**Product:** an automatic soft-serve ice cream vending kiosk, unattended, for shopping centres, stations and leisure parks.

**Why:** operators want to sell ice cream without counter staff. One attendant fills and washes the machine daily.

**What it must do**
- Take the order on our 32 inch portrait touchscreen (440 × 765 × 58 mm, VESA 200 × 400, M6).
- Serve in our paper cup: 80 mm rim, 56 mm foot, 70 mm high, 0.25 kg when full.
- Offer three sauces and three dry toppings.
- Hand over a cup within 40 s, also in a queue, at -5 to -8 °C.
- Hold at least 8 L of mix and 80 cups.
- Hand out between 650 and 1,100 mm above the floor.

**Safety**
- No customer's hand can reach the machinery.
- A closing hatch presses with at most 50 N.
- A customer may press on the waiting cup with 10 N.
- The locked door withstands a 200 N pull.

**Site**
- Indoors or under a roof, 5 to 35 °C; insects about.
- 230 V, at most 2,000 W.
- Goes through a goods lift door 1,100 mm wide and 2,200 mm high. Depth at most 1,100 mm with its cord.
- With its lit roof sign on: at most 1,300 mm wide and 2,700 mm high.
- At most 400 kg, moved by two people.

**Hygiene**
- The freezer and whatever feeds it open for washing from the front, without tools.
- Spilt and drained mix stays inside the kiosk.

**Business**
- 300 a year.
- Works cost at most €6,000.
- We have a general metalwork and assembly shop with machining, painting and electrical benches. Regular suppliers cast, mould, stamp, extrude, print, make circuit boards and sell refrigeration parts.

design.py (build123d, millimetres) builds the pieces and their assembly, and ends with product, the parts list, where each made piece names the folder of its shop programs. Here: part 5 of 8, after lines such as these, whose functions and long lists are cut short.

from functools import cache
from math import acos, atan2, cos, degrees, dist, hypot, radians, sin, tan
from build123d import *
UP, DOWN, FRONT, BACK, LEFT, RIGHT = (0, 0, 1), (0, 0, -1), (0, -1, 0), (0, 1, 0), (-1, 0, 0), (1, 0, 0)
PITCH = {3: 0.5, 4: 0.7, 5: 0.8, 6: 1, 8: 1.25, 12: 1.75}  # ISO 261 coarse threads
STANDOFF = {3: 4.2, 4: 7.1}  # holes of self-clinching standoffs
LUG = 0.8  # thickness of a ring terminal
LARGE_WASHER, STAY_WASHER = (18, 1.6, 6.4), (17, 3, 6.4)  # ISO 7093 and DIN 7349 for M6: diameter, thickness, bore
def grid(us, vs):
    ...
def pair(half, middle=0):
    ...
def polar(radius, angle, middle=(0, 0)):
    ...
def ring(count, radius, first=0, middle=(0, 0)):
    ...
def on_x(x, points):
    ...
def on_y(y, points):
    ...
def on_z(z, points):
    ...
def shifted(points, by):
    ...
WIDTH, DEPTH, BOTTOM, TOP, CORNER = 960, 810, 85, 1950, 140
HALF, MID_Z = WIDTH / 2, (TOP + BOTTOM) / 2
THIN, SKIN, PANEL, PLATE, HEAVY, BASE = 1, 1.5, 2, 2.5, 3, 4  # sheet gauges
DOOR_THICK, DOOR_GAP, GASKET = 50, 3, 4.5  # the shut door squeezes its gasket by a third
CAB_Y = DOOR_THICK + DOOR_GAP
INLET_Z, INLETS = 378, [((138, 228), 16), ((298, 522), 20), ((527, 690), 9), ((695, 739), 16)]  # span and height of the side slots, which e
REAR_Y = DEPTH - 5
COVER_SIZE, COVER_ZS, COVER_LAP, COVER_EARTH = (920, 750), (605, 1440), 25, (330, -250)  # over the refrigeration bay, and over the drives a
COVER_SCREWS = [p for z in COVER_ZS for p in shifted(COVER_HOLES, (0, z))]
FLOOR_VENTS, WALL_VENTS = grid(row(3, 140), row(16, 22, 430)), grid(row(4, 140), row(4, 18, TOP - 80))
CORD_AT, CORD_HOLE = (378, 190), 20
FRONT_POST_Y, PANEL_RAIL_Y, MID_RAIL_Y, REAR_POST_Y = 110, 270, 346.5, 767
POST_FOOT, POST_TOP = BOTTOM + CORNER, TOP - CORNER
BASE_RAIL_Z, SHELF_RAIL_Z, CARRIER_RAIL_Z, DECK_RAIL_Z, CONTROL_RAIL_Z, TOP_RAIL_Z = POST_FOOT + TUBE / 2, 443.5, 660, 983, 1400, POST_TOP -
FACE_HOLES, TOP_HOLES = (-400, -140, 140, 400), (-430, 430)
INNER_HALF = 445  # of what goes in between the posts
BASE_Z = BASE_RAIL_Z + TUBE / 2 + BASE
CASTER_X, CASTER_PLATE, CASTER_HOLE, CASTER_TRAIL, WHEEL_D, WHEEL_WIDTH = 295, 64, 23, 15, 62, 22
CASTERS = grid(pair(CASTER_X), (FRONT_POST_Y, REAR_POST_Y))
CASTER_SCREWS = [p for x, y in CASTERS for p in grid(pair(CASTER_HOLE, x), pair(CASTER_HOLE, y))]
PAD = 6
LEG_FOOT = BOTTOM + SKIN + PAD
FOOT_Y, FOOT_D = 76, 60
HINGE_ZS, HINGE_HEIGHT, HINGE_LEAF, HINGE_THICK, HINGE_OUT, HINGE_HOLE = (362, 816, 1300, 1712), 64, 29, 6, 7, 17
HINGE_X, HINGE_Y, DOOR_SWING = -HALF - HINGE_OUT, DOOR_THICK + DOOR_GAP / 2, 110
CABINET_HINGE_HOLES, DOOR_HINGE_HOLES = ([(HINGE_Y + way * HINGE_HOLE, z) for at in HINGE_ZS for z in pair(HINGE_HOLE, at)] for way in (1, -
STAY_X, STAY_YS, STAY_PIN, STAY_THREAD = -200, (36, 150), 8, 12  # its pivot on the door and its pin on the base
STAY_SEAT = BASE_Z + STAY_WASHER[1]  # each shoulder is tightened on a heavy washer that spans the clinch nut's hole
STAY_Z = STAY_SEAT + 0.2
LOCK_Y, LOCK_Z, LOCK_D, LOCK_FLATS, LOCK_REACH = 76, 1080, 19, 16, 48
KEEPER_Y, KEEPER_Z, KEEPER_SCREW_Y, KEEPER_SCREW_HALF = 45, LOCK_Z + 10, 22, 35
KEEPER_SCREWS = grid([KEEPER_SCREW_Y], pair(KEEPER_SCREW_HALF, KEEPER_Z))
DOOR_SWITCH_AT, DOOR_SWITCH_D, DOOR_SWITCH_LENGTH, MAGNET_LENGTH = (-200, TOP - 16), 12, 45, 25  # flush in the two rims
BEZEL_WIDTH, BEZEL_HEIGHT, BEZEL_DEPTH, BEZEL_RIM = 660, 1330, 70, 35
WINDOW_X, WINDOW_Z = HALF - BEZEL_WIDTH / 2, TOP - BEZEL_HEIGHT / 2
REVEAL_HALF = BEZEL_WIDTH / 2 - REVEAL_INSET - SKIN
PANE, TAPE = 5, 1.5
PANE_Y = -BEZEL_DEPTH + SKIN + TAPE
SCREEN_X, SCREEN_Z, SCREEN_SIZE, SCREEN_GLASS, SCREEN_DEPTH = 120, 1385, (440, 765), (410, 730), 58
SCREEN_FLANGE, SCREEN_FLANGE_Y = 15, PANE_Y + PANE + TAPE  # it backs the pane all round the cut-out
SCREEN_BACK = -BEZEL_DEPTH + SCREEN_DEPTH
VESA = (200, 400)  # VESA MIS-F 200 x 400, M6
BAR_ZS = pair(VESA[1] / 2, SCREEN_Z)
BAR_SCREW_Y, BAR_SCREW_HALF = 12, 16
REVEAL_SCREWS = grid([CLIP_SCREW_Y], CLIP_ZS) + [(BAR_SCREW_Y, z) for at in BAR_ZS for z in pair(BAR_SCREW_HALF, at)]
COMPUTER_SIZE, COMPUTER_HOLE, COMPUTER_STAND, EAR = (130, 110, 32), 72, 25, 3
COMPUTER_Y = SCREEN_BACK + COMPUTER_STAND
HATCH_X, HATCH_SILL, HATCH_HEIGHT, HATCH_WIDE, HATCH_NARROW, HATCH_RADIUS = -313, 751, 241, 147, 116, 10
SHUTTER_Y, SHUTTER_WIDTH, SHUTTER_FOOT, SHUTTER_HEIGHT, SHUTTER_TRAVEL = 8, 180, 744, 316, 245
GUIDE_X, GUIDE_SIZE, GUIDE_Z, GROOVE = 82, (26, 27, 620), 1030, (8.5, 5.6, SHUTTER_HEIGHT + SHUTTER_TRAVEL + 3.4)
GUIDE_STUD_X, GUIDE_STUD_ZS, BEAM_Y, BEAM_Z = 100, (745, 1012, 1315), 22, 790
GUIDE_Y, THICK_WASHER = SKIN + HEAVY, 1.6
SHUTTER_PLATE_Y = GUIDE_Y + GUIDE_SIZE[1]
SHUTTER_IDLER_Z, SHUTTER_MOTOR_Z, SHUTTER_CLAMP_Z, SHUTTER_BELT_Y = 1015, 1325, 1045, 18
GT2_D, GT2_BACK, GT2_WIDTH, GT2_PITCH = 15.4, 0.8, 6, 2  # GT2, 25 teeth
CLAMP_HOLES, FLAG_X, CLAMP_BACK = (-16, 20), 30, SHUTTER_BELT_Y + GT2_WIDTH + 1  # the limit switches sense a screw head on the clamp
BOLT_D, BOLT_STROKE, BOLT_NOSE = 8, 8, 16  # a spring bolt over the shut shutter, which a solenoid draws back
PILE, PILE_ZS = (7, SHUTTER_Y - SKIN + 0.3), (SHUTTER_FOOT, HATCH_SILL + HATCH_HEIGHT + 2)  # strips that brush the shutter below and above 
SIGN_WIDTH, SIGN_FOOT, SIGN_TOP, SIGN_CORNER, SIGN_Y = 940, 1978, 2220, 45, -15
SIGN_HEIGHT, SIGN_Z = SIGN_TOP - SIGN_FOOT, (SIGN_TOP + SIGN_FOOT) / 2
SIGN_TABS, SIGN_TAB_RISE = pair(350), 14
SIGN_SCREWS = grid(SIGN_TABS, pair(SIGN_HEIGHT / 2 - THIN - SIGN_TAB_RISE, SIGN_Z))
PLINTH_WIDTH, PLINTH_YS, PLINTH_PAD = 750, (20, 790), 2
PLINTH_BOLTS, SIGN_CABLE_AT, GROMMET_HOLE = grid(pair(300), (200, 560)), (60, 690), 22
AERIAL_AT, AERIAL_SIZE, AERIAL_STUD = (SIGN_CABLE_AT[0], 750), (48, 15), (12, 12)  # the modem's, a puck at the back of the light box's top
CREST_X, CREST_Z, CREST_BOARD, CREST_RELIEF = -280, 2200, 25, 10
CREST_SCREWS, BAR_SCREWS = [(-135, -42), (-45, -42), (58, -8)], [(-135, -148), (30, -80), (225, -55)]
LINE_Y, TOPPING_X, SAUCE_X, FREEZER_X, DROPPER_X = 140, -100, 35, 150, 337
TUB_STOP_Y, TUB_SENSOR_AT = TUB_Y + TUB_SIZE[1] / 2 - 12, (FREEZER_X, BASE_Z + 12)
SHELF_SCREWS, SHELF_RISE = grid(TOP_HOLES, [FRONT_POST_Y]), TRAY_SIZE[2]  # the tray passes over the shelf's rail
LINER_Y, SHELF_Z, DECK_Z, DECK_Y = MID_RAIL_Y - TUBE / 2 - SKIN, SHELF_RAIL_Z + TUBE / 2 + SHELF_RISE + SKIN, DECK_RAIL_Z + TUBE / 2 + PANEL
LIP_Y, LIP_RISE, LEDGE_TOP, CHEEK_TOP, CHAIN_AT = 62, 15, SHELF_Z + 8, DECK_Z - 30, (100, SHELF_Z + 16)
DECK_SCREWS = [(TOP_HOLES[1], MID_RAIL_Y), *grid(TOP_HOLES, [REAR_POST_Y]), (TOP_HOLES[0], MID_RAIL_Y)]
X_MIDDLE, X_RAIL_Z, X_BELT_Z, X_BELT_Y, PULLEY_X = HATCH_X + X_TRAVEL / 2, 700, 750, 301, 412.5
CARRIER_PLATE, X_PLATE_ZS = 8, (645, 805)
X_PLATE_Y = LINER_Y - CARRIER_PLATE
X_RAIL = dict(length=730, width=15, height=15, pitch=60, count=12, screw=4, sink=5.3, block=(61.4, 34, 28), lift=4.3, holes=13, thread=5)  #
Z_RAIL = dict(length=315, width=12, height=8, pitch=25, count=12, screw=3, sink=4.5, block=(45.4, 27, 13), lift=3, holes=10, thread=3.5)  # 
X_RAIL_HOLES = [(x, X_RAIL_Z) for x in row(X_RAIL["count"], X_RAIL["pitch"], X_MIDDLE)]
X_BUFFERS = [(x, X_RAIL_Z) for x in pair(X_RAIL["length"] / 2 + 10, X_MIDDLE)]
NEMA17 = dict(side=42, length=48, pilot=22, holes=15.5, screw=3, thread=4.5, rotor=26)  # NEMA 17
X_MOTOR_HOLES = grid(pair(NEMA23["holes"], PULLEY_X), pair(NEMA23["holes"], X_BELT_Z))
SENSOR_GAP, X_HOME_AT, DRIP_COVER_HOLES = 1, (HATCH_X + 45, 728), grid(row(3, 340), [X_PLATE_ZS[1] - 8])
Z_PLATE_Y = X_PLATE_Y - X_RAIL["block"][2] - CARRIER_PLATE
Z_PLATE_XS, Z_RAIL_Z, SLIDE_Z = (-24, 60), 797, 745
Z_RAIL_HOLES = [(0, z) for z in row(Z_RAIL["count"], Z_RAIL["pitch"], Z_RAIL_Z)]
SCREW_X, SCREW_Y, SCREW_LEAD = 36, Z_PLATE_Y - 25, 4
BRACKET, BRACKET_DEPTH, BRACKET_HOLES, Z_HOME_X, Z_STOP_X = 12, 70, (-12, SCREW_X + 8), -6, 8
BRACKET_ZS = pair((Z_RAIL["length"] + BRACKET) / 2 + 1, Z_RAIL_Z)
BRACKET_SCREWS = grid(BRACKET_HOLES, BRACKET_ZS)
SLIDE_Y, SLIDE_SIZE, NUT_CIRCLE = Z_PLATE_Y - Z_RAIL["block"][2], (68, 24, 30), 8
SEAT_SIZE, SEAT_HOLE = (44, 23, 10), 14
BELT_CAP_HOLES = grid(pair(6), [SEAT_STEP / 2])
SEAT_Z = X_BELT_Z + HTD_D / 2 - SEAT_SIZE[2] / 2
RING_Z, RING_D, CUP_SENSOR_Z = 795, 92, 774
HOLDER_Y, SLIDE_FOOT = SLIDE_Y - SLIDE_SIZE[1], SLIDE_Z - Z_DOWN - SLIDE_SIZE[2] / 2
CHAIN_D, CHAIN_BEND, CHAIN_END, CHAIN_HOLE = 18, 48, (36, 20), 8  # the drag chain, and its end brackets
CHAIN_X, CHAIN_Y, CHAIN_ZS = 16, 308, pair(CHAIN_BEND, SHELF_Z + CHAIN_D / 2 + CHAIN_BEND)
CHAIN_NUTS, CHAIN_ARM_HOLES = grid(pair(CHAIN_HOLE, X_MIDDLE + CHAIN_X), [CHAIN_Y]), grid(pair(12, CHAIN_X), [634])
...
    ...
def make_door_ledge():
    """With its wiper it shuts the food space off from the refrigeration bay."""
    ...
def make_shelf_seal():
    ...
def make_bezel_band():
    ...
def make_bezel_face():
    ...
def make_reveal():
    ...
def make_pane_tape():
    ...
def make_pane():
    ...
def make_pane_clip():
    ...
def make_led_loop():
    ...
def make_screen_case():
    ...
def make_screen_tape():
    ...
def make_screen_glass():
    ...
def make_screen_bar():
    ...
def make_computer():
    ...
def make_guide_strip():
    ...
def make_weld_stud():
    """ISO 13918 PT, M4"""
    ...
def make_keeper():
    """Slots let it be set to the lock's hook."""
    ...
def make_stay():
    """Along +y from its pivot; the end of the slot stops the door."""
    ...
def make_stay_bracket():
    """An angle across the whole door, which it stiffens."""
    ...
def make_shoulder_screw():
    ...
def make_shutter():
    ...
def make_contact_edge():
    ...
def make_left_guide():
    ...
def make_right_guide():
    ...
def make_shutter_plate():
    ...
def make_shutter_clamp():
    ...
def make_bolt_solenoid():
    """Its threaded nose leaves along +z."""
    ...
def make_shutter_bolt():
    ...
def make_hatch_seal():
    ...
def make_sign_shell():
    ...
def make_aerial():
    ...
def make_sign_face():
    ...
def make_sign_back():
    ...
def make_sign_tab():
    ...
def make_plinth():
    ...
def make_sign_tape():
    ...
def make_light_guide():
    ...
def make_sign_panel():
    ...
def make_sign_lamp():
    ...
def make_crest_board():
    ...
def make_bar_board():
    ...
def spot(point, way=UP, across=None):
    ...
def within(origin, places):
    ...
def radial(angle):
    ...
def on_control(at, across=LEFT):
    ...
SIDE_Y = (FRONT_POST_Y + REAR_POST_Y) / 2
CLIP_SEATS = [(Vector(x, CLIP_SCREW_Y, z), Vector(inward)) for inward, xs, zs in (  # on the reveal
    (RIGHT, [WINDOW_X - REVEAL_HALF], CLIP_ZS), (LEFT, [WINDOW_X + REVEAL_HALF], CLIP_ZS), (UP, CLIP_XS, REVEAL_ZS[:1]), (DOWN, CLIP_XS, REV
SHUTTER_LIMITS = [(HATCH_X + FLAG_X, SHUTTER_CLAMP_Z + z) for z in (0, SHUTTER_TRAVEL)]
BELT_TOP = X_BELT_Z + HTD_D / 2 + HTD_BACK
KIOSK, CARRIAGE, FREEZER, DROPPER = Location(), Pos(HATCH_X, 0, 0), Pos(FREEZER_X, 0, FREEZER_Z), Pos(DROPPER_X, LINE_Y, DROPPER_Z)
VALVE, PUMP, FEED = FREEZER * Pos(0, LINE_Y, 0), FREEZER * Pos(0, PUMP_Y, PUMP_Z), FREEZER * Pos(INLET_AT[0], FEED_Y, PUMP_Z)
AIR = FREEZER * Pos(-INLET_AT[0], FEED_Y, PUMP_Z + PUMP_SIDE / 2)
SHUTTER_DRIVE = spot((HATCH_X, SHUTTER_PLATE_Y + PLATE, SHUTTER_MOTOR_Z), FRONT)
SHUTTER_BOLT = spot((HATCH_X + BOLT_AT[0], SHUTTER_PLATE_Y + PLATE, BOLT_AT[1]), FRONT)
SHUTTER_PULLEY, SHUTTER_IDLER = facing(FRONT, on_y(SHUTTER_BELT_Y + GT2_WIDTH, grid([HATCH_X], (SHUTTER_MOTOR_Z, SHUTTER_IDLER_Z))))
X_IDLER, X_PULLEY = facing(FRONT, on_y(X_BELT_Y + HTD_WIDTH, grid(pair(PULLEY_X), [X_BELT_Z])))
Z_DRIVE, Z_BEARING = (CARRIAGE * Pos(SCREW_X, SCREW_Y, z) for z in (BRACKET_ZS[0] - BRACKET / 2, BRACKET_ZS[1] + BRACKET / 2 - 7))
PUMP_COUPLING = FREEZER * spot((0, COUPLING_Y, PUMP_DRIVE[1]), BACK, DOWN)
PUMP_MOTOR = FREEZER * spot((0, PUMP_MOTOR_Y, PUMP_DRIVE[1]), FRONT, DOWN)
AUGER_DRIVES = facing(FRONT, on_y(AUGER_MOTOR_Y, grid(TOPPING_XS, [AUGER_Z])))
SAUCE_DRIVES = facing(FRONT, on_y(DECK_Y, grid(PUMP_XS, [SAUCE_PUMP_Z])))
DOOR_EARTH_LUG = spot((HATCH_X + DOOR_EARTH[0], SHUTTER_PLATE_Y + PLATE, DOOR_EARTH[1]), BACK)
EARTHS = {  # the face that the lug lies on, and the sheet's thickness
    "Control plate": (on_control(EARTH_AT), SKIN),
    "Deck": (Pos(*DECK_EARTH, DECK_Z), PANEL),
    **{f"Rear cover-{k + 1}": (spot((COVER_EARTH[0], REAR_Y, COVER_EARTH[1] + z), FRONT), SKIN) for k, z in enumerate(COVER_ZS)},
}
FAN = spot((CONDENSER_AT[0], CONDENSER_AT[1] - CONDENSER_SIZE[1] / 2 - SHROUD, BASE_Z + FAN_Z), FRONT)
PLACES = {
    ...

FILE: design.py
    "Cover screw": facing(BACK, on_y(REAR_Y + SKIN, COVER_SCREWS)),
    "Cover mesh": [Pos(0, REAR_Y, z) for z in COVER_ZS],
    "Corner seal": [Pos(0, 0, SHELF_Z + 5) * Rot(0, turn, 0) for turn in (0, 180)],
    "Caster top": facing(UP, on_z(BOTTOM, CASTERS)),
    "Caster fork": facing(UP, on_z(BOTTOM, CASTERS)),
    "Caster wheel": facing(RIGHT, on_z(WHEEL_D / 2, shifted(CASTERS, (0, -CASTER_TRAIL)))),
    "Caster screw": facing(DOWN, on_z(BOTTOM - PLATE, CASTER_SCREWS)),
    "Foot nut": [spot((0, FOOT_Y, BOTTOM), DOWN)],
    "Fixed leaf": facing(UP, [(HINGE_X, HINGE_Y, z) for z in HINGE_ZS]),
    "Door leaf": facing(UP, [(HINGE_X, HINGE_Y, z) for z in HINGE_ZS]),
    "Cabinet hinge screw": facing(LEFT, on_x(-HALF - HINGE_THICK, CABINET_HINGE_HOLES)),
    "Door hinge screw": facing(LEFT, on_x(-HALF - HINGE_THICK, DOOR_HINGE_HOLES)),
    "Lock screw": [spot((HALF - LOCK_REACH, LOCK_Y, LOCK_Z), LEFT)],
    "Lock nut": [spot((HALF - SKIN - PAD, LOCK_Y, LOCK_Z), LEFT)],
    "Gland nut": [spot((CORD_AT[0], REAR_Y - SKIN, CORD_AT[1]), FRONT)],
    "Skin grommet": [Pos(*SIGN_CABLE_AT, TOP - SKIN), spot((CHAIN_AT[0], LINER_Y, CHAIN_AT[1]), BACK)],
    "Door switch": [spot((DOOR_SWITCH_AT[0], CAB_Y, DOOR_SWITCH_AT[1]), FRONT)],
    "Door magnet": [spot((DOOR_SWITCH_AT[0], DOOR_THICK, DOOR_SWITCH_AT[1]), BACK)],
    "Door magnet nut": [spot((DOOR_SWITCH_AT[0], DOOR_THICK - PLATE, DOOR_SWITCH_AT[1]), FRONT)],
    "Door switch nut": [spot((DOOR_SWITCH_AT[0], CAB_Y + PLATE, DOOR_SWITCH_AT[1]), BACK)],
    "Door hinge pad": [Pos(SKIN - HALF, HINGE_Y - HINGE_HOLE, z) for z in HINGE_ZS],
    "Reveal nut": [place for way, points in ((LEFT, REVEAL_SCREWS), (RIGHT, REVEAL_SCREWS + KEEPER_SCREWS)) for place in facing(way, on_x(WINDOW_X + way[0] * (REVEAL_HALF + SKIN), points))]
                  + [spot(seat - inward * SKIN, tuple(-inward)) for seat, inward in CLIP_SEATS if inward.Z],
    "Keeper screw": facing(LEFT, on_x(WINDOW_X + REVEAL_HALF - HEAVY, KEEPER_SCREWS)),
    "Stay nut": [spot((STAY_X, STAY_YS[0], BASE_Z - PANEL), DOWN)],
    "Stay pivot washer": [Pos(STAY_X, STAY_YS[0], BASE_Z)],
    "Stay pin washer": [Pos(STAY_X, STAY_YS[1], BASE_Z)],
    "Stay pivot": [Pos(STAY_X, STAY_YS[0], STAY_SEAT)],
    "Stay pin": [Pos(STAY_X, STAY_YS[1], STAY_SEAT)],
    "Guide strip": [Pos(x, SKIN, GUIDE_Z) for x in pair(GUIDE_X + GUIDE_SIZE[0] / 2, HATCH_X)],
    "Guide stud": facing(BACK, on_y(GUIDE_Y, grid(pair(GUIDE_STUD_X, HATCH_X), GUIDE_STUD_ZS))),
    "Pane clip": [spot((seat.X, PANE_Y + PANE, seat.Z), inward.cross(Vector(BACK)), inward) for seat, inward in CLIP_SEATS],
    "Clip screw": [spot(seat + inward * SKIN, tuple(inward)) for seat, inward in CLIP_SEATS],
    "Screen bar": [Pos(0, 0, z) for z in BAR_ZS],
    "Bar screw": [spot((WINDOW_X + hand * (REVEAL_HALF - PANEL), BAR_SCREW_Y, z), (-hand, 0, 0)) for hand in (-1, 1) for at in BAR_ZS for z in pair(BAR_SCREW_HALF, at)],
    "Screen screw": facing(BACK, on_y(SCREEN_BACK + PANEL, grid(pair(VESA[0] / 2, SCREEN_X), BAR_ZS))),
    "Computer standoff": facing(BACK, on_y(SCREEN_BACK, grid(pair(COMPUTER_HOLE, SCREEN_X), BAR_ZS[1:]))),
    "Computer screw": facing(BACK, on_y(COMPUTER_Y + EAR, grid(pair(COMPUTER_HOLE, SCREEN_X), BAR_ZS[1:]))),
    "Shutter clamp screw": facing(FRONT, on_y(SHUTTER_Y, [(HATCH_X + x, SHUTTER_CLAMP_Z) for x in CLAMP_HOLES])),
    "Guide washer": facing(BACK, on_y(SHUTTER_PLATE_Y, grid(pair(GUIDE_STUD_X, HATCH_X), GUIDE_STUD_ZS[:1]))),
    "Guide nut": facing(BACK, [(x, SHUTTER_PLATE_Y + (PLATE if z > GUIDE_STUD_ZS[0] else THICK_WASHER), z) for x, z in grid(pair(GUIDE_STUD_X, HATCH_X), GUIDE_STUD_ZS)]),
    "Shutter motor screw": facing(FRONT, on_y(SHUTTER_PLATE_Y, grid([HATCH_X], pair(GEARMOTOR_CIRCLE, SHUTTER_MOTOR_Z)))),
    "Shutter set screw": [SHUTTER_PULLEY * spot((7, 0, -4.5), RIGHT)],
    "Shutter idler stud": [SHUTTER_IDLER],

    "Shutter idler nut": [spot((HATCH_X, SHUTTER_PLATE_Y + PLATE, SHUTTER_IDLER_Z), BACK)],
    "Shutter flag": [spot((HATCH_X + FLAG_X, CLAMP_BACK, SHUTTER_CLAMP_Z), BACK)],
    "Bolt nut": [SHUTTER_BOLT * Pos(0, 0, PLATE)],
    "Hatch seal": [Pos(HATCH_X, SKIN, z) for z in PILE_ZS],
    "Shutter limit sensor": facing(FRONT, on_y(CLAMP_BACK + 3.5, SHUTTER_LIMITS)),
    "Shutter limit nut": facing(BACK, on_y(SHUTTER_PLATE_Y + PLATE, SHUTTER_LIMITS)),
    "Beam sensor": [spot((HATCH_X + hand * GUIDE_X, BEAM_Y, BEAM_Z), (-hand, 0, 0)) for hand in (-1, 1)],
    "Beam sensor nut": [spot((HATCH_X + hand * (GUIDE_X + GUIDE_SIZE[0]), BEAM_Y, BEAM_Z), (hand, 0, 0)) for hand in (-1, 1)],
    "Sign tab": [Pos(x, REAR_Y, SIGN_Z + way * (SIGN_HEIGHT / 2 - THIN)) * Rot(0, 90 + 90 * way, 0) for x, way in grid(SIGN_TABS, (-1, 1))],
    "Sign nut": facing(FRONT, on_y(REAR_Y - PANEL, SIGN_SCREWS)),
    "Plinth nut": facing(UP, on_z(TOP + PLINTH_PAD + SKIN, PLINTH_BOLTS)),
    "Plinth washer": facing(UP, on_z(TOP, PLINTH_BOLTS)),
    "Plinth screw": facing(DOWN, on_z(TOP - SKIN, PLINTH_BOLTS)),
    "Sign back screw": facing(BACK, on_y(REAR_Y + SKIN, SIGN_SCREWS)),
    "Aerial nut": [spot((*AERIAL_AT, SIGN_TOP - THIN), DOWN)],
    "Sign lamp": [Pos(0, y, SIGN_FOOT + THIN) for y in (70, 160)],
    "Crest screw": facing(BACK, on_y(SIGN_Y + SKIN, shifted(CREST_SCREWS + BAR_SCREWS, (CREST_X, CREST_Z)))),
    "Liner screw": facing(FRONT, on_y(LINER_Y, grid(FACE_HOLES, [DECK_RAIL_Z]))),
    "Liner cheek": [Pos(x, 0, 0) for x in pair(INNER_HALF + THIN / 2)],
    "Tub sensor": [spot((TUB_SENSOR_AT[0], TUB_STOP_Y - 0.5, TUB_SENSOR_AT[1]), FRONT)],
    "Tub sensor nut": [spot((TUB_SENSOR_AT[0], TUB_STOP_Y + PLATE, TUB_SENSOR_AT[1]), BACK)],
    "Shelf spacer": facing(DOWN, on_z(SHELF_Z - SKIN, SHELF_SCREWS)),
    "Shelf screw": facing(UP, on_z(SHELF_Z, SHELF_SCREWS)),
    "X plate screw": facing(FRONT, on_y(X_PLATE_Y, grid(FACE_HOLES, [CARRIER_RAIL_Z]))),
    "X rail screw": facing(FRONT, on_y(X_PLATE_Y - X_RAIL["height"] + X_RAIL["sink"], X_RAIL_HOLES)),
    "X buffer": facing(FRONT, on_y(X_PLATE_Y, X_BUFFERS)),
    "X motor washer": facing(FRONT, on_y(X_PLATE_Y, X_MOTOR_HOLES)),
    "X motor screw": facing(FRONT, on_y(X_PLATE_Y - 1, X_MOTOR_HOLES)),
    "X set screw": [X_PULLEY * spot((7.5, 0, -6.25), RIGHT)],
    "X idler stud": [X_IDLER],
    "X home sensor": [spot((X_HOME_AT[0], Z_PLATE_Y + CARRIER_PLATE + SENSOR_GAP, X_HOME_AT[1]), FRONT)],
    "X home nut": [spot((X_HOME_AT[0], X_PLATE_Y, X_HOME_AT[1]), FRONT)],
    "Drip cover screw": facing(FRONT, on_y(X_PLATE_Y - SKIN, DRIP_COVER_HOLES)),
    "Belt cap screw": within(CARRIAGE, facing(UP, on_z(BELT_TOP + PANEL, shifted(BELT_CAP_HOLES, (0, Z_PLATE_Y + CARRIER_PLATE))))),
    "X block screw": within(CARRIAGE, facing(FRONT, on_y(Z_PLATE_Y, grid(pair(X_RAIL["holes"]), pair(X_RAIL["holes"], X_RAIL_Z))))),
    "Belt seat screw": within(CARRIAGE, facing(FRONT, on_y(Z_PLATE_Y, grid(pair(SEAT_HOLE), [SEAT_Z])))),
    "Z rail screw": within(CARRIAGE, facing(FRONT, on_y(Z_PLATE_Y - Z_RAIL["height"] + Z_RAIL["sink"], Z_RAIL_HOLES))),
    "Lift bracket": [CARRIAGE * Pos(0, Z_PLATE_Y, z) for z in BRACKET_ZS],
    "Bracket screw": within(CARRIAGE, facing(BACK, on_y(Z_PLATE_Y + CARRIER_PLATE, BRACKET_SCREWS))),
    "Z motor screw": within(Z_DRIVE, facing(UP, on_z(BRACKET, grid(pair(NEMA17["holes"]), pair(NEMA17["holes"]))))),
    "Lead nut screw": within(CARRIAGE, facing(UP, on_z(SLIDE_Z + SLIDE_SIZE[2] / 2, ring(2, NUT_CIRCLE, 0, (SCREW_X, SCREW_Y))))),
    "Holder screw": within(CARRIAGE, facing(FRONT, on_y(HOLDER_Y - HEAVY, grid(pair(Z_RAIL["holes"]), pair(Z_RAIL["holes"], SLIDE_Z))))),
    "Z home sensor": [CARRIAGE * Pos(Z_HOME_X, SCREW_Y, SLIDE_FOOT - SENSOR_GAP)],
    "Z home nut": [CARRIAGE * spot((Z_HOME_X, SCREW_Y, BRACKET_ZS[0] - BRACKET / 2), DOWN)],
    "Z stop screw": [CARRIAGE * Pos(Z_STOP_X, SCREW_Y, SLIDE_FOOT - 4)],
    "Z stop nut": [CARRIAGE * Pos(Z_STOP_X, SCREW_Y, BRACKET_ZS[0] + BRACKET / 2)],
    "Cup sensor": [CARRIAGE * spot((0, SHIELD_BACK - PANEL, CUP_SENSOR_Z), FRONT)],
    "Cup sensor nut": [CARRIAGE * spot((0, HOLDER_Y, CUP_SENSOR_Z), BACK)],
    "Shield screw": within(CARRIAGE, facing(FRONT, on_y(SHIELD_BACK - PANEL, SHIELD_HOLES))),
    "Chain arm screw": within(CARRIAGE, facing(BACK, on_y(Z_PLATE_Y + CARRIER_PLATE + HEAVY, CHAIN_ARM_HOLES))),
    "Chain end": [Pos(X_MIDDLE + CHAIN_X, CHAIN_Y, SHELF_Z), CARRIAGE * spot((CHAIN_X, CHAIN_Y, CHAIN_ARM_Z), DOWN)],
    "Fixed chain screw": facing(UP, on_z(SHELF_Z + 2, CHAIN_NUTS)),
    "Moving chain screw": within(CARRIAGE, facing(DOWN, on_z(CHAIN_ARM_Z - 2, grid(pair(CHAIN_HOLE, CHAIN_X), [CHAIN_Y])))),
    "Liner nut": facing(DOWN, on_z(SHELF_Z - SKIN, [*CHAIN_NUTS, CHAMBER_FOOT])),
    "Delivery screw": facing(FRONT, on_y(DECK_Y - SKIN, CHAMBER_HOLES)) + facing(UP, on_z(SHELF_Z + SKIN, [CHAMBER_FOOT])),
    "Deck screw": facing(UP, on_z(DECK_Z, DECK_SCREWS)),
    "Deck nut": facing(BACK, on_y(DECK_Y + PANEL, SPOUT_HOLES + LAMP_HOLES + CHAMBER_HOLES)) + facing(DOWN, on_z(DECK_Z - PANEL, ears(DOSING_BOX) + ears(DROPPER_BOX))),
    "Casing nut": within(FREEZER, facing(FRONT, on_y(CASING_BACK, PUMP_PILLARS))),
    "Jacket ring": within(FREEZER, [spot((0, JACKET_YS[0], 0), FRONT), spot((0, JACKET_YS[1], 0), BACK)]),
    "Neck drain": [FREEZER * Pos(0, DRAIN_Y, z) for z in DRAIN_FEET],
    "Lid end": [FREEZER * Pos(0, y, 0) for y in (LID_YS[0] - SKIN, LID_YS[1])],
    "Cylinder probe": within(FREEZER, facing(BACK, on_y(CASING_BACK + PLATE, [PROBE_AT]))),
    "Tank probe": within(FREEZER, facing(BACK, on_y(CASING_BACK + PLATE, [TANK_PROBE_AT]))),
    "Spider": [FREEZER * Pos(0, y, 0) for y in (SPIDER_Y, PUSHER_Y + PANEL)],
    "Beater bar": [FREEZER * spot((x, PUSHER_Y, z), BACK, radial(angle)) for (x, z), angle in zip(ROD_SEATS, ROD_ANGLES)],
    "Scraper blade": [FREEZER * spot((x, BLADE_Y, z), BACK, radial(angle)) for (x, z), angle in zip(ROD_SEATS, ROD_ANGLES)],
    "Key pin": [FREEZER * spot(*on_y(KEY_Y, [polar(ROD_CIRCLE - ROD_D / 2, angle)]), radial(angle), BACK) for angle in ROD_ANGLES],
    "Head stud": within(FREEZER, facing(BACK, on_y(DECK_Y, HEAD_STUDS))),
    "Head dowel": within(FREEZER, facing(FRONT, on_y(DECK_Y, HEAD_DOWELS))),
    "Head switch nut": [FREEZER * Pos(*HEAD_SWITCH_AT, SWITCH_TAB_Z + HEAVY)],
    "Hand nut": within(FREEZER, facing(FRONT, on_y(BARREL_Y - HEAD_PLATE, HEAD_STUDS))),
    "Nozzle screw": within(VALVE, facing(DOWN, on_z(-HEAD_SIDE / 2 - NOZZLE_FLANGE + 16, NOZZLE_HOLES))),
    "Piston seal": [VALVE * Pos(0, 0, z) for z in PISTON_RINGS],
    "Release nut": [VALVE * spot((-PISTON_BORE / 2, 0, PIN_Z), LEFT)],
    "Actuator screw": within(FREEZER, facing(UP, on_z(ACTUATOR_Z + 5, ACTUATOR_HOLES))),
    "Reducer screw": within(FREEZER, facing(UP, on_z(10 - REDUCER_FOOT, REDUCER_HOLES))),
    "Reducer shim": within(FREEZER, facing(DOWN, on_z(-REDUCER_FOOT, REDUCER_HOLES))),
    "Reducer nut": within(FREEZER, facing(DOWN, on_z(-REDUCER_FOOT - SHIM - CRADLE, REDUCER_HOLES))),
    "Pump seal": within(PUMP, facing(FRONT, [(0, y, 0) for y in pair(PUMP_BODY / 2 - 0.4 * PUMP_SEAL[1], PUMP_BODY / 2)])),
    "Pump stud": within(PUMP, facing(BACK, on_y(PUMP_BODY + PUMP_SEAT, PUMP_STUDS))),
    "Pump hand nut": within(PUMP, facing(FRONT, on_y(-PUMP_COVER, PUMP_STUDS))),
    "Check valve": [FEED * spot((0, 0, FEED_ZS[0]), DOWN)],
    "Relief valve": [FEED * Pos(0, 0, FEED_ZS[1])],
    "Feed screw": [FEED * spot((FEED_ROOTS[1] / 2, 0, FEED_CATCH), RIGHT)],
    "Air jet": [AIR * Pos(0, 0, AIR_TOP)],
    "Mix jet": [AIR * spot((0, 0, -PUMP_SIDE), DOWN)],
    "Pump pillar": within(FREEZER, facing(BACK, on_y(CASING_BACK + PLATE, PUMP_PILLARS))),
    "Pump plate washer": within(FREEZER, facing(BACK, on_y(PUMP_MOTOR_Y, PUMP_PILLARS))),
    "Pump plate screw": within(FREEZER, facing(BACK, on_y(PUMP_MOTOR_Y + THICK_WASHER, PUMP_PILLARS))),
    "Pump motor screw": within(PUMP_MOTOR, facing(UP, on_z(HEAVY, ring(2, GEARMOTOR_CIRCLE)))),
    "Pump set screw": within(PUMP_COUPLING, facing(RIGHT, [(flat + 8, 0, z) for flat, z in zip((4, 3), COUPLING_SCREWS)])),
    "Stand nut": facing(BACK, on_y(DECK_Y + PANEL, SAUCE_PUMP_SCREWS + FUNNEL_HOLES)) + facing(DOWN, on_z(STAND_Z - PANEL, CANISTER_SCREWS)),
    "Stand grommet": facing(FRONT, on_y(DECK_Y + STAND_DEPTH, grid(PUMP_XS, [SAUCE_PUMP_Z]))),
    "Canister": [Pos(x, 0, AUGER_Z) for x in TOPPING_XS],
    "Canister lid": [Pos(x, sum(CANISTER_YS) / 2, AUGER_Z + 270) for x in TOPPING_XS],
    "Spout flap": [Pos(x, LINE_Y, AUGER_Z) for x in TOPPING_XS],
    "Auger": facing(FRONT, on_y(AUGER_MOTOR_Y - 6, grid(TOPPING_XS, [AUGER_Z]))),
    "Canister screw": facing(UP, on_z(STAND_Z + 3, CANISTER_SCREWS)),
    "Auger motor": AUGER_DRIVES,
    "Auger motor shaft": AUGER_DRIVES,
    "Auger motor screw": [drive * at for drive in AUGER_DRIVES for at in facing(UP, on_z(PANEL, ring(2, GEARMOTOR_CIRCLE)))],
    "Funnel pillar": facing(FRONT, on_y(DECK_Y, FUNNEL_HOLES)),
    "Funnel screw": facing(FRONT, on_y(FUNNEL_Y - SKIN, FUNNEL_HOLES)),
    "Sauce pump": SAUCE_DRIVES,
    "Sauce rotor": SAUCE_DRIVES,
    "Sauce pump screw": facing(FRONT, on_y(DECK_Y - 3, SAUCE_PUMP_SCREWS)),
    "Sauce bottle": [Pos(x, BOTTLE_Y, STAND_Z) for x in PUMP_XS],
    "Spout": facing(UP, on_z(SPOUT_TIP, SPOUTS)),
    "Spout screw": facing(FRONT, on_y(DECK_Y - PANEL, SPOUT_HOLES)),
    "Lamp screw": facing(FRONT, on_y(DECK_Y - 2, LAMP_HOLES)),
    "Dropper nut": within(DROPPER, facing(DOWN, on_z(-BASE - PANEL, DROPPER_SCREWS))),
    "Dropper screw": within(DROPPER, facing(UP, on_z(0, DROPPER_SCREWS))),
    "Dropper pillar": within(DROPPER, facing(UP, on_z(0, DROPPER_PILLARS))),
    "Scroll cam": [DROPPER * Pos(*seat) * Rot(0, 0, angle + 180) for seat, angle in zip(CAM_SEATS, CAM_ANGLES)],
    "Dropper motor screw": within(DROPPER, facing(DOWN, on_z(PILLAR, DROPPER_MOTOR_HOLES))),
    "Magazine collar": [DROPPER * Pos(0, 0, MAGAZINE_ZS[0] + z) for z in (0, COLLAR + COLLAR_GAP)],
    "Collar spacer": within(DROPPER, facing(UP, on_z(MAGAZINE_ZS[0] + COLLAR, DROPPER_PILLARS))),
    "Collar screw": within(DROPPER, facing(UP, on_z(MAGAZINE_ZS[0] + 2 * COLLAR + COLLAR_GAP, DROPPER_PILLARS))),
    "Index flag": [DROPPER * spot((*INDEX_AT, LEDGE_Z - 3), DOWN)],
    "Index flag nut": [DROPPER * Pos(*INDEX_AT, LEDGE_Z)],
    "Index sensor": [DROPPER * Pos(*INDEX_AT, 1)],
    "Index nut": [DROPPER * spot((*INDEX_AT, -BASE), DOWN)],
    "Low cup sensor": [DROPPER * spot((0, DROPPER_SIDE / 2 - 8, LOW_CUP_Z), FRONT)],
    "Low cup nut": [DROPPER * spot((0, DROPPER_SIDE / 2 + 14, LOW_CUP_Z), BACK)],
    "Compressor mount": facing(UP, on_z(BASE_Z, shifted(COMPRESSOR_HOLES, COMPRESSOR_AT))),
    "Compressor washer": facing(UP, on_z(BASE_Z + 26, shifted(COMPRESSOR_HOLES, COMPRESSOR_AT))),
    "Compressor screw": facing(UP, on_z(BASE_Z + 27.6, shifted(COMPRESSOR_HOLES, COMPRESSOR_AT))),
    "Condenser screw": facing(UP, on_z(BASE_Z + 2, shifted(CONDENSER_HOLES, CONDENSER_AT))),
    "Fan screw": within(FAN, facing(UP, on_z(5, FAN_HOLES))),
    "Valve screw": facing(UP, on_z(BASE_Z + 2, grid(pair(42, LIQUID_X), [VALVE_Y]))),
    "Valve coil": facing(UP, [(HOT_GAS_X, DISCHARGE_AT[1], DISCHARGE_Z + 14), *on_z(LIQUID_Z + 12, grid(pair(17, LIQUID_X), [VALVE_Y]))]),
    "Mains box screw": facing(UP, on_z(BASE_Z + 2, shifted(MAINS_HOLES, MAINS_AT))),
    "Control nut": facing(FRONT, on_y(CONTROL_Y - SKIN, CONTROL_NUTS)),
    "Control grommet": facing(DOWN, on_z(CONTROL_ZS[0], LOWER_GROMMETS.values())) + facing(UP, on_z(CONTROL_ZS[1], UPPER_GROMMETS)),
    "Control plate screw": facing(FRONT, on_y(CONTROL_FOOT - SKIN, grid(FACE_HOLES, (CONTROL_RAIL_Z, TOP_RAIL_Z)))),
    "DIN rail screw": facing(BACK, on_y(CONTROL_Y + 1, DIN_SCREWS)),
    "Supply screw": facing(FRONT, on_y(CONTROL_Y - SKIN, shifted(SUPPLY_HOLES, SUPPLY_AT))),
    "Stepper driver": [on_control(at) for at in DRIVER_ATS],
    "Driver screw": facing(BACK, on_y(CONTROL_Y + EAR, DRIVER_SCREWS)),
    "Inverter screw": facing(BACK, on_y(CONTROL_Y + 4, INVERTER_SCREWS)),
    "Wire duct": [on_control((x, DUCT_Z)) for x in DUCT_XS],
    "Duct screw": facing(BACK, on_y(CONTROL_Y + 1.5, DUCT_SCREWS)),
    "Frame earth lug": facing(UP, on_z(BASE_Z, FRAME_EARTHS)),
    "Frame earth screw": facing(UP, on_z(BASE_Z + LUG, FRAME_EARTHS)),
    "Sheet earth stud": [place * Pos(0, 0, -sheet) for place, sheet in EARTHS.values()],
    "Sheet earth lug": [place for place, _ in EARTHS.values()],
    "Sheet earth nut": [place * Pos(0, 0, LUG) for place, _ in EARTHS.values()],
    "Door earth stud": [DOOR_EARTH_LUG * Pos(0, 0, -PLATE)],
    "Door earth lug": [DOOR_EARTH_LUG],
    "Door earth nut": [DOOR_EARTH_LUG * Pos(0, 0, LUG)],
    "Junction box": facing(UP, [(*DOSING_BOX, DECK_Z), (*DROPPER_BOX, DECK_Z), (*BAY_BOX, BASE_Z)]),
    "Junction box screw": facing(UP, on_z(DECK_Z + EAR, ears(DOSING_BOX) + ears(DROPPER_BOX)) + on_z(BASE_Z + EAR, ears(BAY_BOX))),
    "Door box screw": facing(BACK, on_y(SHUTTER_PLATE_Y + PLATE + EAR, ears((HATCH_X, DOOR_BOX_Z)))),
    "Door box nut": facing(FRONT, on_y(SHUTTER_PLATE_Y, ears((HATCH_X, DOOR_BOX_Z)))),
    "Carriage box screw": within(CARRIAGE, facing(BACK, on_y(Z_PLATE_Y + CARRIER_PLATE + EAR, ears(CARRIAGE_BOX_AT, CARRIAGE_BOX_HOLE)))),
    "Deck grommet": facing(UP, on_z(DECK_Z - PANEL, DECK_GROMMETS.values())) + [spot((*TAIL_GROMMET, DECK_Z), DOWN)],
    "Cable clip": [spot((LOOP_X, PANEL_RAIL_Y, POST_TOP), UP, BACK)],
    "Board spacer": facing(BACK, on_y(CONTROL_Y - SKIN, shifted(BOARD_HOLES, BOARD_AT))),
    "Board screw": facing(BACK, on_y(CONTROL_Y + BOARD_STANDOFF + BOARD, shifted(BOARD_HOLES, BOARD_AT))),
    "Panel bracket screw": facing(FRONT, on_y(PANEL_Y, grid(FACE_HOLES[:2], [TOP_RAIL_Z]))),
    "Service panel screw": facing(BACK, on_y(PANEL_Y + SKIN, shifted(PANEL_HOLES, PANEL_AT))),
    "Stop button nut": [spot((STOP_X, PANEL_Y + SKIN, PANEL_AT[1]), BACK)],
    "Key switch nut": [spot((STOP_X, PANEL_Y + SKIN, KEY_SWITCH_Z), BACK)],
}

# A standard part that serves in several places is one line of the parts list, and its copies are counted through its uses
USES = {
    "Clinch nut M4": ("Reveal nut", "Sign nut", "Liner nut", "Deck nut", "Casing nut", "Stand nut", "Control nut", "Door box nut"),
    "Clinch nut M6": ("Base nut", "Stay nut", "Plinth nut"),
    "Lock nut M4": ("Guide nut", "Index flag nut"),
    "Sensor nut M8": ("Shutter limit nut", "Beam sensor nut", "Tub sensor nut", "X home nut", "Z home nut", "Cup sensor nut", "Index nut", "Low cup nut"),
    "Sensor nut M12": ("Door switch nut", "Door magnet nut", "Head switch nut", "Aerial nut"),
    "Ring nut M22": ("Stop button nut", "Key switch nut"),
    "Button screw M4x6": ("Clip screw", "Bar screw", "DIN rail screw", "Supply screw", "Duct screw"),
    "Button screw M4x8": ("Sign back screw", "Drip cover screw", "Delivery screw", "Funnel screw", "Sauce pump screw", "Spout screw", "Lamp screw", "Valve screw",
                          "Mains box screw", "Driver screw", "Junction box screw", "Door box screw", "Carriage box screw", "Service panel screw"),
    "Button screw M5x12": ("Liner screw", "Deck screw", "Control plate screw", "Panel bracket screw"),
    "Locking screw M3x8": ("Shutter motor screw", "Pump motor screw", "Board screw"),
    "Locking screw M4x6": ("Fixed chain screw", "Moving chain screw"),
    "Locking screw M4x12": ("Computer screw", "X block screw", "Pump plate screw"),
    "Pillar M4x40": ("Funnel pillar", "Dropper pillar"),
    "Clinch nut M5": ("Cover nut", "Dropper nut"),
    "Cap screw M6x10": ("Caster screw", "Condenser screw"),
    "Hinge screw": ("Cabinet hinge screw", "Door hinge screw"),
    "Locking screw M4x8": ("Keeper screw", "Shutter flag", "Shield screw"),
    "Stay washer": ("Stay pivot washer", "Stay pin washer"),
    "Heavy washer M4": ("Guide washer", "Pump plate washer"),
    "Pulley set screw": ("Shutter set screw", "X set screw"),
    "Cap screw M4x16": ("X rail screw", "Bracket screw"),
    "Cap screw M3x10": ("Belt cap screw", "Z rail screw"),
    "Panel grommet": ("Stand grommet", "Deck grommet"),
    "Button screw M4x10": ("Index flag", "Inverter screw"),
    "Earth stud": ("Sheet earth stud", "Door earth stud"),
    "Earth lug": ("Sheet earth lug", "Door earth lug", "Frame earth lug"),
    "Earth nut": ("Sheet earth nut", "Door earth nut"),
}
USED = {}
for standard, uses in USES.items():
    PLACES[standard] = []
    for use in uses:
        USED[use] = [f"{standard}-{len(PLACES[standard]) + k + 1}" for k in range(len(PLACES[use]))]
        PLACES[standard] += PLACES[use]

# Materials, finishes and bought units
SHEET_STEEL, TUBE_STEEL, GALVANISED, STAINLESS, ALUMINIUM, ACETAL = "steel DC01", "mild steel S235", "galvanised steel DX51D", "stainless steel 304", "aluminium 6061-T6", "acetal (POM)"
PINK, GREY, BLUE, BLACK_PAINT, ZINC, BRUSHED = "#f8728a paint", "dark grey paint", "#2f7fc1 paint", "black paint", "zinc steel", "stainless steel"
WHITE, BLACK, LIGHT_GREY, PINK_PLASTIC, RUBBER, PINK_RUBBER, SMOKED = "white plastic", "black plastic", "light grey plastic", "#fc7d95 plastic", "black rubber", "#c4566a rubber", "#3a2214 clear"
CASTER, FOOT = "swivel caster, 62 wheel with polyurethane tread, 120 kg", "levelling foot M12 x 100, 60 pad"
HINGE, LOCK = "stainless butt hinge 64 x 58", "cam lock M19 x 48"
SHOULDER_SCREW = "flat-head shoulder screw 8 x 3.5, M6 x 12, with thread lock"
JUNCTION_BOX, RING_TERMINAL = "IP65 junction box with keyed sockets, 250 V 16 A", "toothed ring terminal M4 for 2.5 mm2"
SCREEN = "32 inch open-frame touchscreen, 24 V 50 W"
HOME_SWITCH = "inductive home switch M8x1, 2 mm on all metals, 24 V"
INDUCTIVE, OPTICAL = "inductive proximity switch M8x1, 4 mm, 24 V", "photoelectric sensor M8x1 with green indicator, 24 V"
GT2_IDLER, HTD_IDLER = "GT2 idler on ball bearings with M5 stud", "HTD 3M idler on ball bearings with M5 stud"
INSECT_MESH, FILLER = "woven insect mesh, 0.8 aperture, 60% open, with self-adhesive edge", "self-adhesive closed-cell foam filler, 20 thick"
SOLENOID_BOLT = "solenoid bolt with return spring, locked without power, 8 stroke, 24 V 8 W"
X_GUIDE, Z_GUIDE = "profile rail HGR15 x 730 with block HGH15CA", "profile rail MGN12 x 315 with block MGN12H"
X_STEPPER, Z_STEPPER = "stepper motor NEMA 23 x 76, 1.9 N m, 3 A, with spring brake 24 V, 2 N m", "stepper motor NEMA 17 x 48, 0.5 N m, 1.7 A, with Tr8x4 lead screw and nut"
ACTUATOR = "self-locking linear actuator 24 V 20 W, 400 N, 110 stroke, with limit switches, slotted foot and M5 rod end"
WORM_DRIVE = "motor 230 V 0.75 kW 1400 rpm with size 50 worm reducer 10:1, tapered bearings, square socket"
CANISTER, PERISTALTIC = "topping canister 2 L with auger, lid and flap", "peristaltic pump with gear motor 24 V 8 W, 150 rpm"
COMPRESSOR, AXIAL_FAN = "hermetic compressor R404A 230 V 900 W with sleeved mounts and overheat cut-out", "axial fan motor with 300 blades and guard, IP54, 230 V 60 W, 1300 rpm"


def gearmotor(rpm, torque):
    return f"36 mm planetary gear motor 24 V, {rpm} rpm, {torque} N m"


def made(folder, material, finish, threads=None):
    return {"folder": folder, "material": material, "finish": finish, **({"threads": threads} if threads else {})}


def bought(name, finish=None, material=None, grams=None, threads=None):
    return {key: value for key, value in dict(bought=name, finish=finish, material=material, grams=grams, threads=threads).items() if value}


def tapped(points, way, d, depth, pitch=None):
    return [{"male": False, "d": d, "pitch": pitch or PITCH[d], "from": point, "to": tuple(Vector(point) - Vector(way) * depth)} for point in points]


def male(d, start, end, pitch=None):
    return [{"male": True, "d": d, "pitch": pitch or PITCH[d], "from": (0, 0, start), "to": (0, 0, end)}]


def stepper_threads(size):
    return tapped(on_z(0, grid(pair(size["holes"]), pair(size["holes"]))), UP, size["screw"], size["thread"])


def block_threads(size):
    return tapped(on_z(size["block"][2], grid(pair(size["holes"]), pair(size["holes"]))), UP, size["screw"], size["thread"])


def sensor(name):
    return bought(name, "nickel", "brass", 20, male(8, -0.5, -40, 1))


def motor_case(name):
    return bought(name, ZINC, "steel", 330, tapped(on_z(0, ring(4, GEARMOTOR_CIRCLE)), UP, 3, 6))


def o_ring(name):
    return bought(name, "#b8452e rubber", "silicone")


def pillar(length):
    return bought(f"hexagon pillar M4 x {length}, male and female", BRUSHED, "stainless steel", 0.3 * length, male(4, 0, -6) + tapped([(0, 0, length)], UP, 4, 12))


def placed(name, piece):
    return [place * piece for place in PLACES[name]]


def copies(*names):
    """All copies of the pieces or uses named."""
    return [copy for name in names for copy in ([name] if name[-1].isdigit() or name[0] == "@" else USED.get(name) or [f"{name}-{k + 1}" for k in range(len(PLACES.get(name, [KIOSK])))])]


def put(way, *steps, travel=1000):
    """One step for each name, or for each list of names that go in together."""
    return [{"put": copies(*([step] if isinstance(step, str) else step)), "from": way, "travel": travel} for step in steps]


def steer(names, *moves):
    return [{"put": copies(*names), "path": moves}]


def along_axis(*names, travel=60):
    """Screws, nuts and pins go in along their own axes."""
    steps = []
    for name in names:
        ways = {}
        for copy, place in zip(copies(name), PLACES[name]):
            ways.setdefault(tuple(round(v, 4) + 0 for v in Plane(place).z_dir), []).append(copy)
        steps += [{"put": some, "from": way, "travel": travel} for way, some in ways.items()]
    return steps


def group(name, first, *steps):
    return [{"group": name, "steps": [{"put": copies(*([first] if isinstance(first, str) else first))}, *(step for some in steps for step in some)]}]


def earthed(k):
    """An earth stud is pressed in from behind; its lug and nut follow."""
    way = Plane(PLACES["Earth lug"][k - 1]).z_dir
    return put(tuple(-way), f"Earth stud-{k}") + put(tuple(way), f"Earth lug-{k}", f"Earth nut-{k}")


def join(kind, one, *others):
    """Joins every copy of one piece to each of the others."""
    return [[copy, copies(other)[0], kind] for other in others for copy in copies(one)]


def join_each(kind, one, other):
    return [[a, b, kind] for a, b in zip(copies(one), copies(other))]


def joint(name, kind, on, moves, place, axis, **more):
    return {"name": name, "type": kind, "on": on, "moves": moves, "at": tuple(place.position) if isinstance(place, Location) else place, "axis": axis, **more}


def spins(name, on, place, axis):
    return joint(name, "hinge", on, name, place, axis)


def to(x=None, y=None, z=None):
    """The next corner of a cable; what is left out stays as it was."""
    return (x, y, z)


def leg(body, *corners):
    """The run of a cable on one body."""
    points = [corners[0]]
    for corner in corners[1:]:
        points.append(tuple(old if new is None else new for old, new in zip(points[-1], corner)))
    return body, [Vector(point) for point in points]


def cable(d, finish, *legs):
    """Corners are rounded to 3.5 diameters; between two legs the cable hangs free."""
    through = []
    for body, points in legs:
        ways = [(b - a).normalized() for a, b in zip(points, points[1:])]
        marks = [(points[0], ways[0])]
        for corner, before, after in zip(points[1:], ways, ways[1:]):
            back = 3.5 * d * tan(radians(before.get_angle(after)) / 2)
            marks += [(corner - before * back, before), (corner + after * back, after)]
        through += [[body, tuple(point), tuple(way)] for point, way in [*marks, (points[-1], ways[-1])]]
    return {"d": d, "finish": finish, "through": through}


def wire(d, *corners, on="cabinet", finish=RUBBER):
    return cable(d, finish, leg(on, *corners))


def board_plug(name):
    return (BOARD_AT[0] - BOARD_PLUGS[name][0], CONTROL_Y + BOARD_STANDOFF + BOARD, BOARD_AT[1] + BOARD_PLUGS[name][1])


def drive(name, case, output, rated, peak, speed):
    return {"joint": name, "by": [case, output], "rated": rated, "peak": peak, "speed": speed}


if __name__ == "__main__":
    assembly = Compound(children=[
        *placed("Post", make_post()),  # Post
        *placed("Side rail", make_side_rail()),  # Side rail
        *placed("Base rail", make_base_rail()),  # Base rail
        *placed("Cross rail", make_cross_rail()),  # Cross rail
        *placed("Leg", make_leg()),  # Leg
        *placed("Caster plate", make_caster_plate()),  # Caster plate
        Pos(0, FOOT_Y, BOTTOM + SKIN) * make_foot_plate(),  # Foot plate-1
        Pos(0, FOOT_Y, LEG_FOOT) * make_nut(12, 18, 10.8),  # Foot weld nut-1
        KIOSK * make_base_deck(),  # Base deck-1
        KIOSK * make_left_skin(),  # Left skin-1
        KIOSK * make_right_skin(),  # Right skin-1
        KIOSK * make_roof(),  # Roof-1
        KIOSK * make_floor(),  # Floor-1
        KIOSK * make_front_rim(),  # Front rim-1
        KIOSK * make_rear_wall(),  # Rear wall-1
        *placed("Cabinet hinge pad", make_hinge_pad()),  # Cabinet hinge pad
        Pos(HALF - SKIN, LOCK_Y, LOCK_Z) * make_lock_pad(),  # Lock pad-1
        *placed("Rail nut", make_rivet_nut()),  # Rail nut
        *placed("Clinch nut M5", make_clinch_nut(5)),  # Clinch nut M5
        *placed("Clinch nut M6", make_clinch_nut(6)),  # Clinch nut M6
        *placed("Rear cover", make_rear_cover()),  # Rear cover
        KIOSK * make_air_duct(),  # Air duct-1
        *placed("Cover screw", make_button_screw(5, 6)),  # Cover screw
        Pos(SKIN - HALF, SIDE_Y, INLET_Z) * make_air_filter(),  # Air filter-1
        KIOSK * make_mesh(level(BOTTOM), FLOOR_VENTS, DOWN),  # Floor mesh-1
        KIOSK * make_mesh(front(REAR_Y - SKIN), WALL_VENTS, FRONT),  # Wall mesh-1
        *placed("Cover mesh", make_mesh(front(), COVER_VENTS, FRONT)),  # Cover mesh
        *placed("Corner seal", make_corner_seal()),  # Corner seal
        KIOSK * make_deck_seal(),  # Deck seal-1
        KIOSK * make_door_gasket(),  # Door gasket-1
        *placed("Caster top", make_caster_top()),  # Caster top
        *placed("Caster fork", make_caster_fork()),  # Caster fork
        *placed("Caster wheel", make_caster_wheel()),  # Caster wheel
        *placed("Cap screw M6x10", make_cap_screw(6, 10)),  # Cap screw M6x10
        Pos(0, FOOT_Y, 0) * make_foot_pad(),  # Foot pad-1
        Pos(0, FOOT_Y, 0) * make_foot_stem(),  # Foot stem-1
        *placed("Foot nut", make_nut(12, 18, 6)),  # Foot nut
        *placed("Fixed leaf", make_fixed_leaf()),  # Fixed leaf
        *placed("Door leaf", make_door_leaf()),  # Door leaf
        *placed("Hinge screw", make_countersunk_screw(5, 14)),  # Hinge screw
        spot((HALF, LOCK_Y, LOCK_Z), RIGHT) * make_lock_barrel(),  # Lock barrel-1
        spot((HALF, LOCK_Y, LOCK_Z), RIGHT) * make_lock_plug(),  # Lock plug-1
        spot((HALF, LOCK_Y, LOCK_Z), RIGHT) * make_lock_cam(),  # Lock cam-1
        *placed("Lock screw", make_button_screw(5, 8)),  # Lock screw
        *placed("Lock nut", make_nut(LOCK_D, 22, 4)),  # Lock nut
        spot((CORD_AT[0], REAR_Y, CORD_AT[1]), BACK) * make_cord_gland(),  # Cord gland-1
        *placed("Gland nut", make_nut(CORD_HOLE, 26, 5)),  # Gland nut
        *placed("Skin grommet", make_grommet(SKIN)),  # Skin grommet
        Pos(*MAINS_AT, BASE_Z - BASE) * make_grommet(BASE),  # Base grommet-1
        *placed("Door switch", make_threaded_rod(DOOR_SWITCH_D, DOOR_SWITCH_LENGTH)),  # Door switch
        *placed("Sensor nut M12", make_nut(DOOR_SWITCH_D, 18, 6)),  # Sensor nut M12
        KIOSK * make_door_face(),  # Door face-1
        KIOSK * make_left_door_edge(),  # Left door edge-1
        KIOSK * make_right_door_edge(),  # Right door edge-1
        KIOSK * make_door_rim(),  # Door rim-1
        *placed("Door magnet", make_threaded_rod(DOOR_SWITCH_D, MAGNET_LENGTH)),  # Door magnet
        KIOSK * make_door_ledge(),  # Door ledge-1
        KIOSK * make_shelf_seal(),  # Shelf seal-1
        *placed("Door hinge pad", make_hinge_pad()),  # Door hinge pad
        KIOSK * make_bezel_band(),  # Bezel band-1
        KIOSK * make_bezel_face(),  # Bezel face-1
        KIOSK * make_reveal(),  # Reveal-1
        *placed("Clinch nut M4", make_clinch_nut(4)),  # Clinch nut M4
        Pos(WINDOW_X + REVEAL_HALF, 0, KEEPER_Z) * make_keeper(),  # Keeper-1
        *placed("Locking screw M4x8", make_button_screw(4, 8)),  # Locking screw M4x8
        Pos(0, 0, BASE_Z) * make_stay_bracket(),  # Stay bracket-1
        Pos(STAY_X, STAY_YS[0], STAY_Z) * make_stay(),  # Stay-1
        *placed("Stay washer", make_round(*STAY_WASHER)),  # Stay washer
        *placed("Stay pivot", make_shoulder_screw()),  # Stay pivot
        *placed("Stay pin", make_shoulder_screw()),  # Stay pin
        *placed("Guide strip", make_guide_strip()),  # Guide strip
        *placed("Guide stud", make_weld_stud()),  # Guide stud
        KIOSK * make_pane_tape(),  # Pane tape-1
        KIOSK * make_pane(),  # Pane-1
        *placed("Pane clip", make_pane_clip()),  # Pane clip
        *placed("Button screw M4x6", make_button_screw(4, 6)),  # Button screw M4x6
        KIOSK * make_led_loop(),  # LED loop-1
        *placed("Screen bar", make_screen_bar()),  # Screen bar
        Pos(SCREEN_X, -BEZEL_DEPTH, SCREEN_Z) * make_screen_case(),  # Screen case-1
        Pos(SCREEN_X, -BEZEL_DEPTH, SCREEN_Z) * make_screen_glass(),  # Screen glass-1
        Pos(SCREEN_X, SCREEN_FLANGE_Y, SCREEN_Z) * make_screen_tape(),  # Screen tape-1
        *placed("Screen screw", make_button_screw(6, 12)),  # Screen screw
        *placed("Computer standoff", make_round(STANDOFF[4], COMPUTER_STAND, 4)),  # Computer standoff
        spot((SCREEN_X, COMPUTER_Y, BAR_ZS[1]), BACK) * make_computer(),  # Computer-1
        *placed("Locking screw M4x12", make_button_screw(4, 12)),  # Locking screw M4x12
        Pos(HATCH_X - GUIDE_X, GUIDE_Y, GUIDE_Z) * make_left_guide(),  # Left guide-1
        Pos(HATCH_X + GUIDE_X, GUIDE_Y, GUIDE_Z) * make_right_guide(),  # Right guide-1
        Pos(HATCH_X, SHUTTER_Y, SHUTTER_FOOT) * make_shutter(),  # Shutter-1
        Pos(HATCH_X, SHUTTER_Y, SHUTTER_FOOT) * make_contact_edge(),  # Contact edge-1
        Pos(HATCH_X, SHUTTER_Y + PANE, SHUTTER_CLAMP_Z) * make_shutter_clamp(),  # Shutter clamp-1
        *placed("Shutter clamp screw", make_button_screw(4, 16)),  # Shutter clamp screw
        *placed("Hatch seal", make_hatch_seal()),  # Hatch seal
        Pos(HATCH_X, SHUTTER_PLATE_Y, 0) * make_shutter_plate(),  # Shutter plate-1
        *placed("Heavy washer M4", make_round(12, THICK_WASHER, 4.3)),  # Heavy washer M4
        *placed("Lock nut M4", make_lock_nut(4)),  # Lock nut M4
        SHUTTER_DRIVE * make_gearmotor(),  # Shutter motor-1
        SHUTTER_DRIVE * make_gearmotor_shaft(),  # Shutter motor shaft-1
        *placed("Locking screw M3x8", make_button_screw(3, 8)),  # Locking screw M3x8
        SHUTTER_PULLEY * make_pulley(GT2_D, GT2_WIDTH, 7.5),  # Shutter pulley-1
        *placed("Pulley set screw", make_set_screw(4, 4)),  # Pulley set screw
        *placed("Shutter idler stud", make_idler_stud(GT2_WIDTH, 7.5, 10)),  # Shutter idler stud
        *placed("Shutter idler nut", make_lock_nut(5)),  # Shutter idler nut
        SHUTTER_IDLER * make_idler(GT2_D, GT2_WIDTH),  # Shutter idler-1
        spot((HATCH_X, SHUTTER_BELT_Y + GT2_WIDTH, (SHUTTER_MOTOR_Z + SHUTTER_IDLER_Z) / 2), FRONT, UP) * make_belt(SHUTTER_MOTOR_Z - SHUTTER_IDLER_Z, GT2_D, GT2_BACK, GT2_WIDTH),  # Shutter belt-1
        *placed("Shutter limit sensor", make_sensor()),  # Shutter limit sensor
        *placed("Sensor nut M8", make_nut(8, 13, 4)),  # Sensor nut M8
        SHUTTER_BOLT * make_bolt_solenoid(),  # Bolt solenoid-1
        SHUTTER_BOLT * make_shutter_bolt(),  # Shutter bolt-1
        *placed("Bolt nut", make_nut(BOLT_NOSE, 24, 8)),  # Bolt nut
        *placed("Beam sensor", make_sensor()),  # Beam sensor
        KIOSK * make_sign_shell(),  # Sign shell-1
        Pos(*SIGN_CABLE_AT, SIGN_FOOT) * make_grommet(THIN),  # Sign grommet-1
        Pos(*AERIAL_AT, SIGN_TOP) * make_aerial(),  # Aerial-1
        KIOSK * make_sign_face(),  # Sign face-1
        *placed("Sign tab", make_sign_tab()),  # Sign tab
        KIOSK * make_plinth(),  # Plinth-1
        *placed("Plinth washer", make_round(24, PLINTH_PAD, 8.4)),  # Plinth washer
        *placed("Plinth screw", make_button_screw(6, 10)),  # Plinth screw
        KIOSK * make_sign_back(),  # Sign back-1
        *placed("Button screw M4x8", make_button_screw(4, 8)),  # Button screw M4x8
        KIOSK * make_sign_tape(),  # Sign tape-1
        KIOSK * make_light_guide(),  # Light guide-1
        KIOSK * make_sign_panel(),  # Sign panel-1
        *placed("Sign lamp", make_sign_lamp()),  # Sign lamp
        Pos(CREST_X, SIGN_Y, CREST_Z) * make_crest_board(),  # Crest board-1
        Pos(CREST_X, SIGN_Y, CREST_Z) * make_bar_board(),  # Bar board-1
        *placed("Crest screw", make_button_screw(6, 16)),  # Crest screw
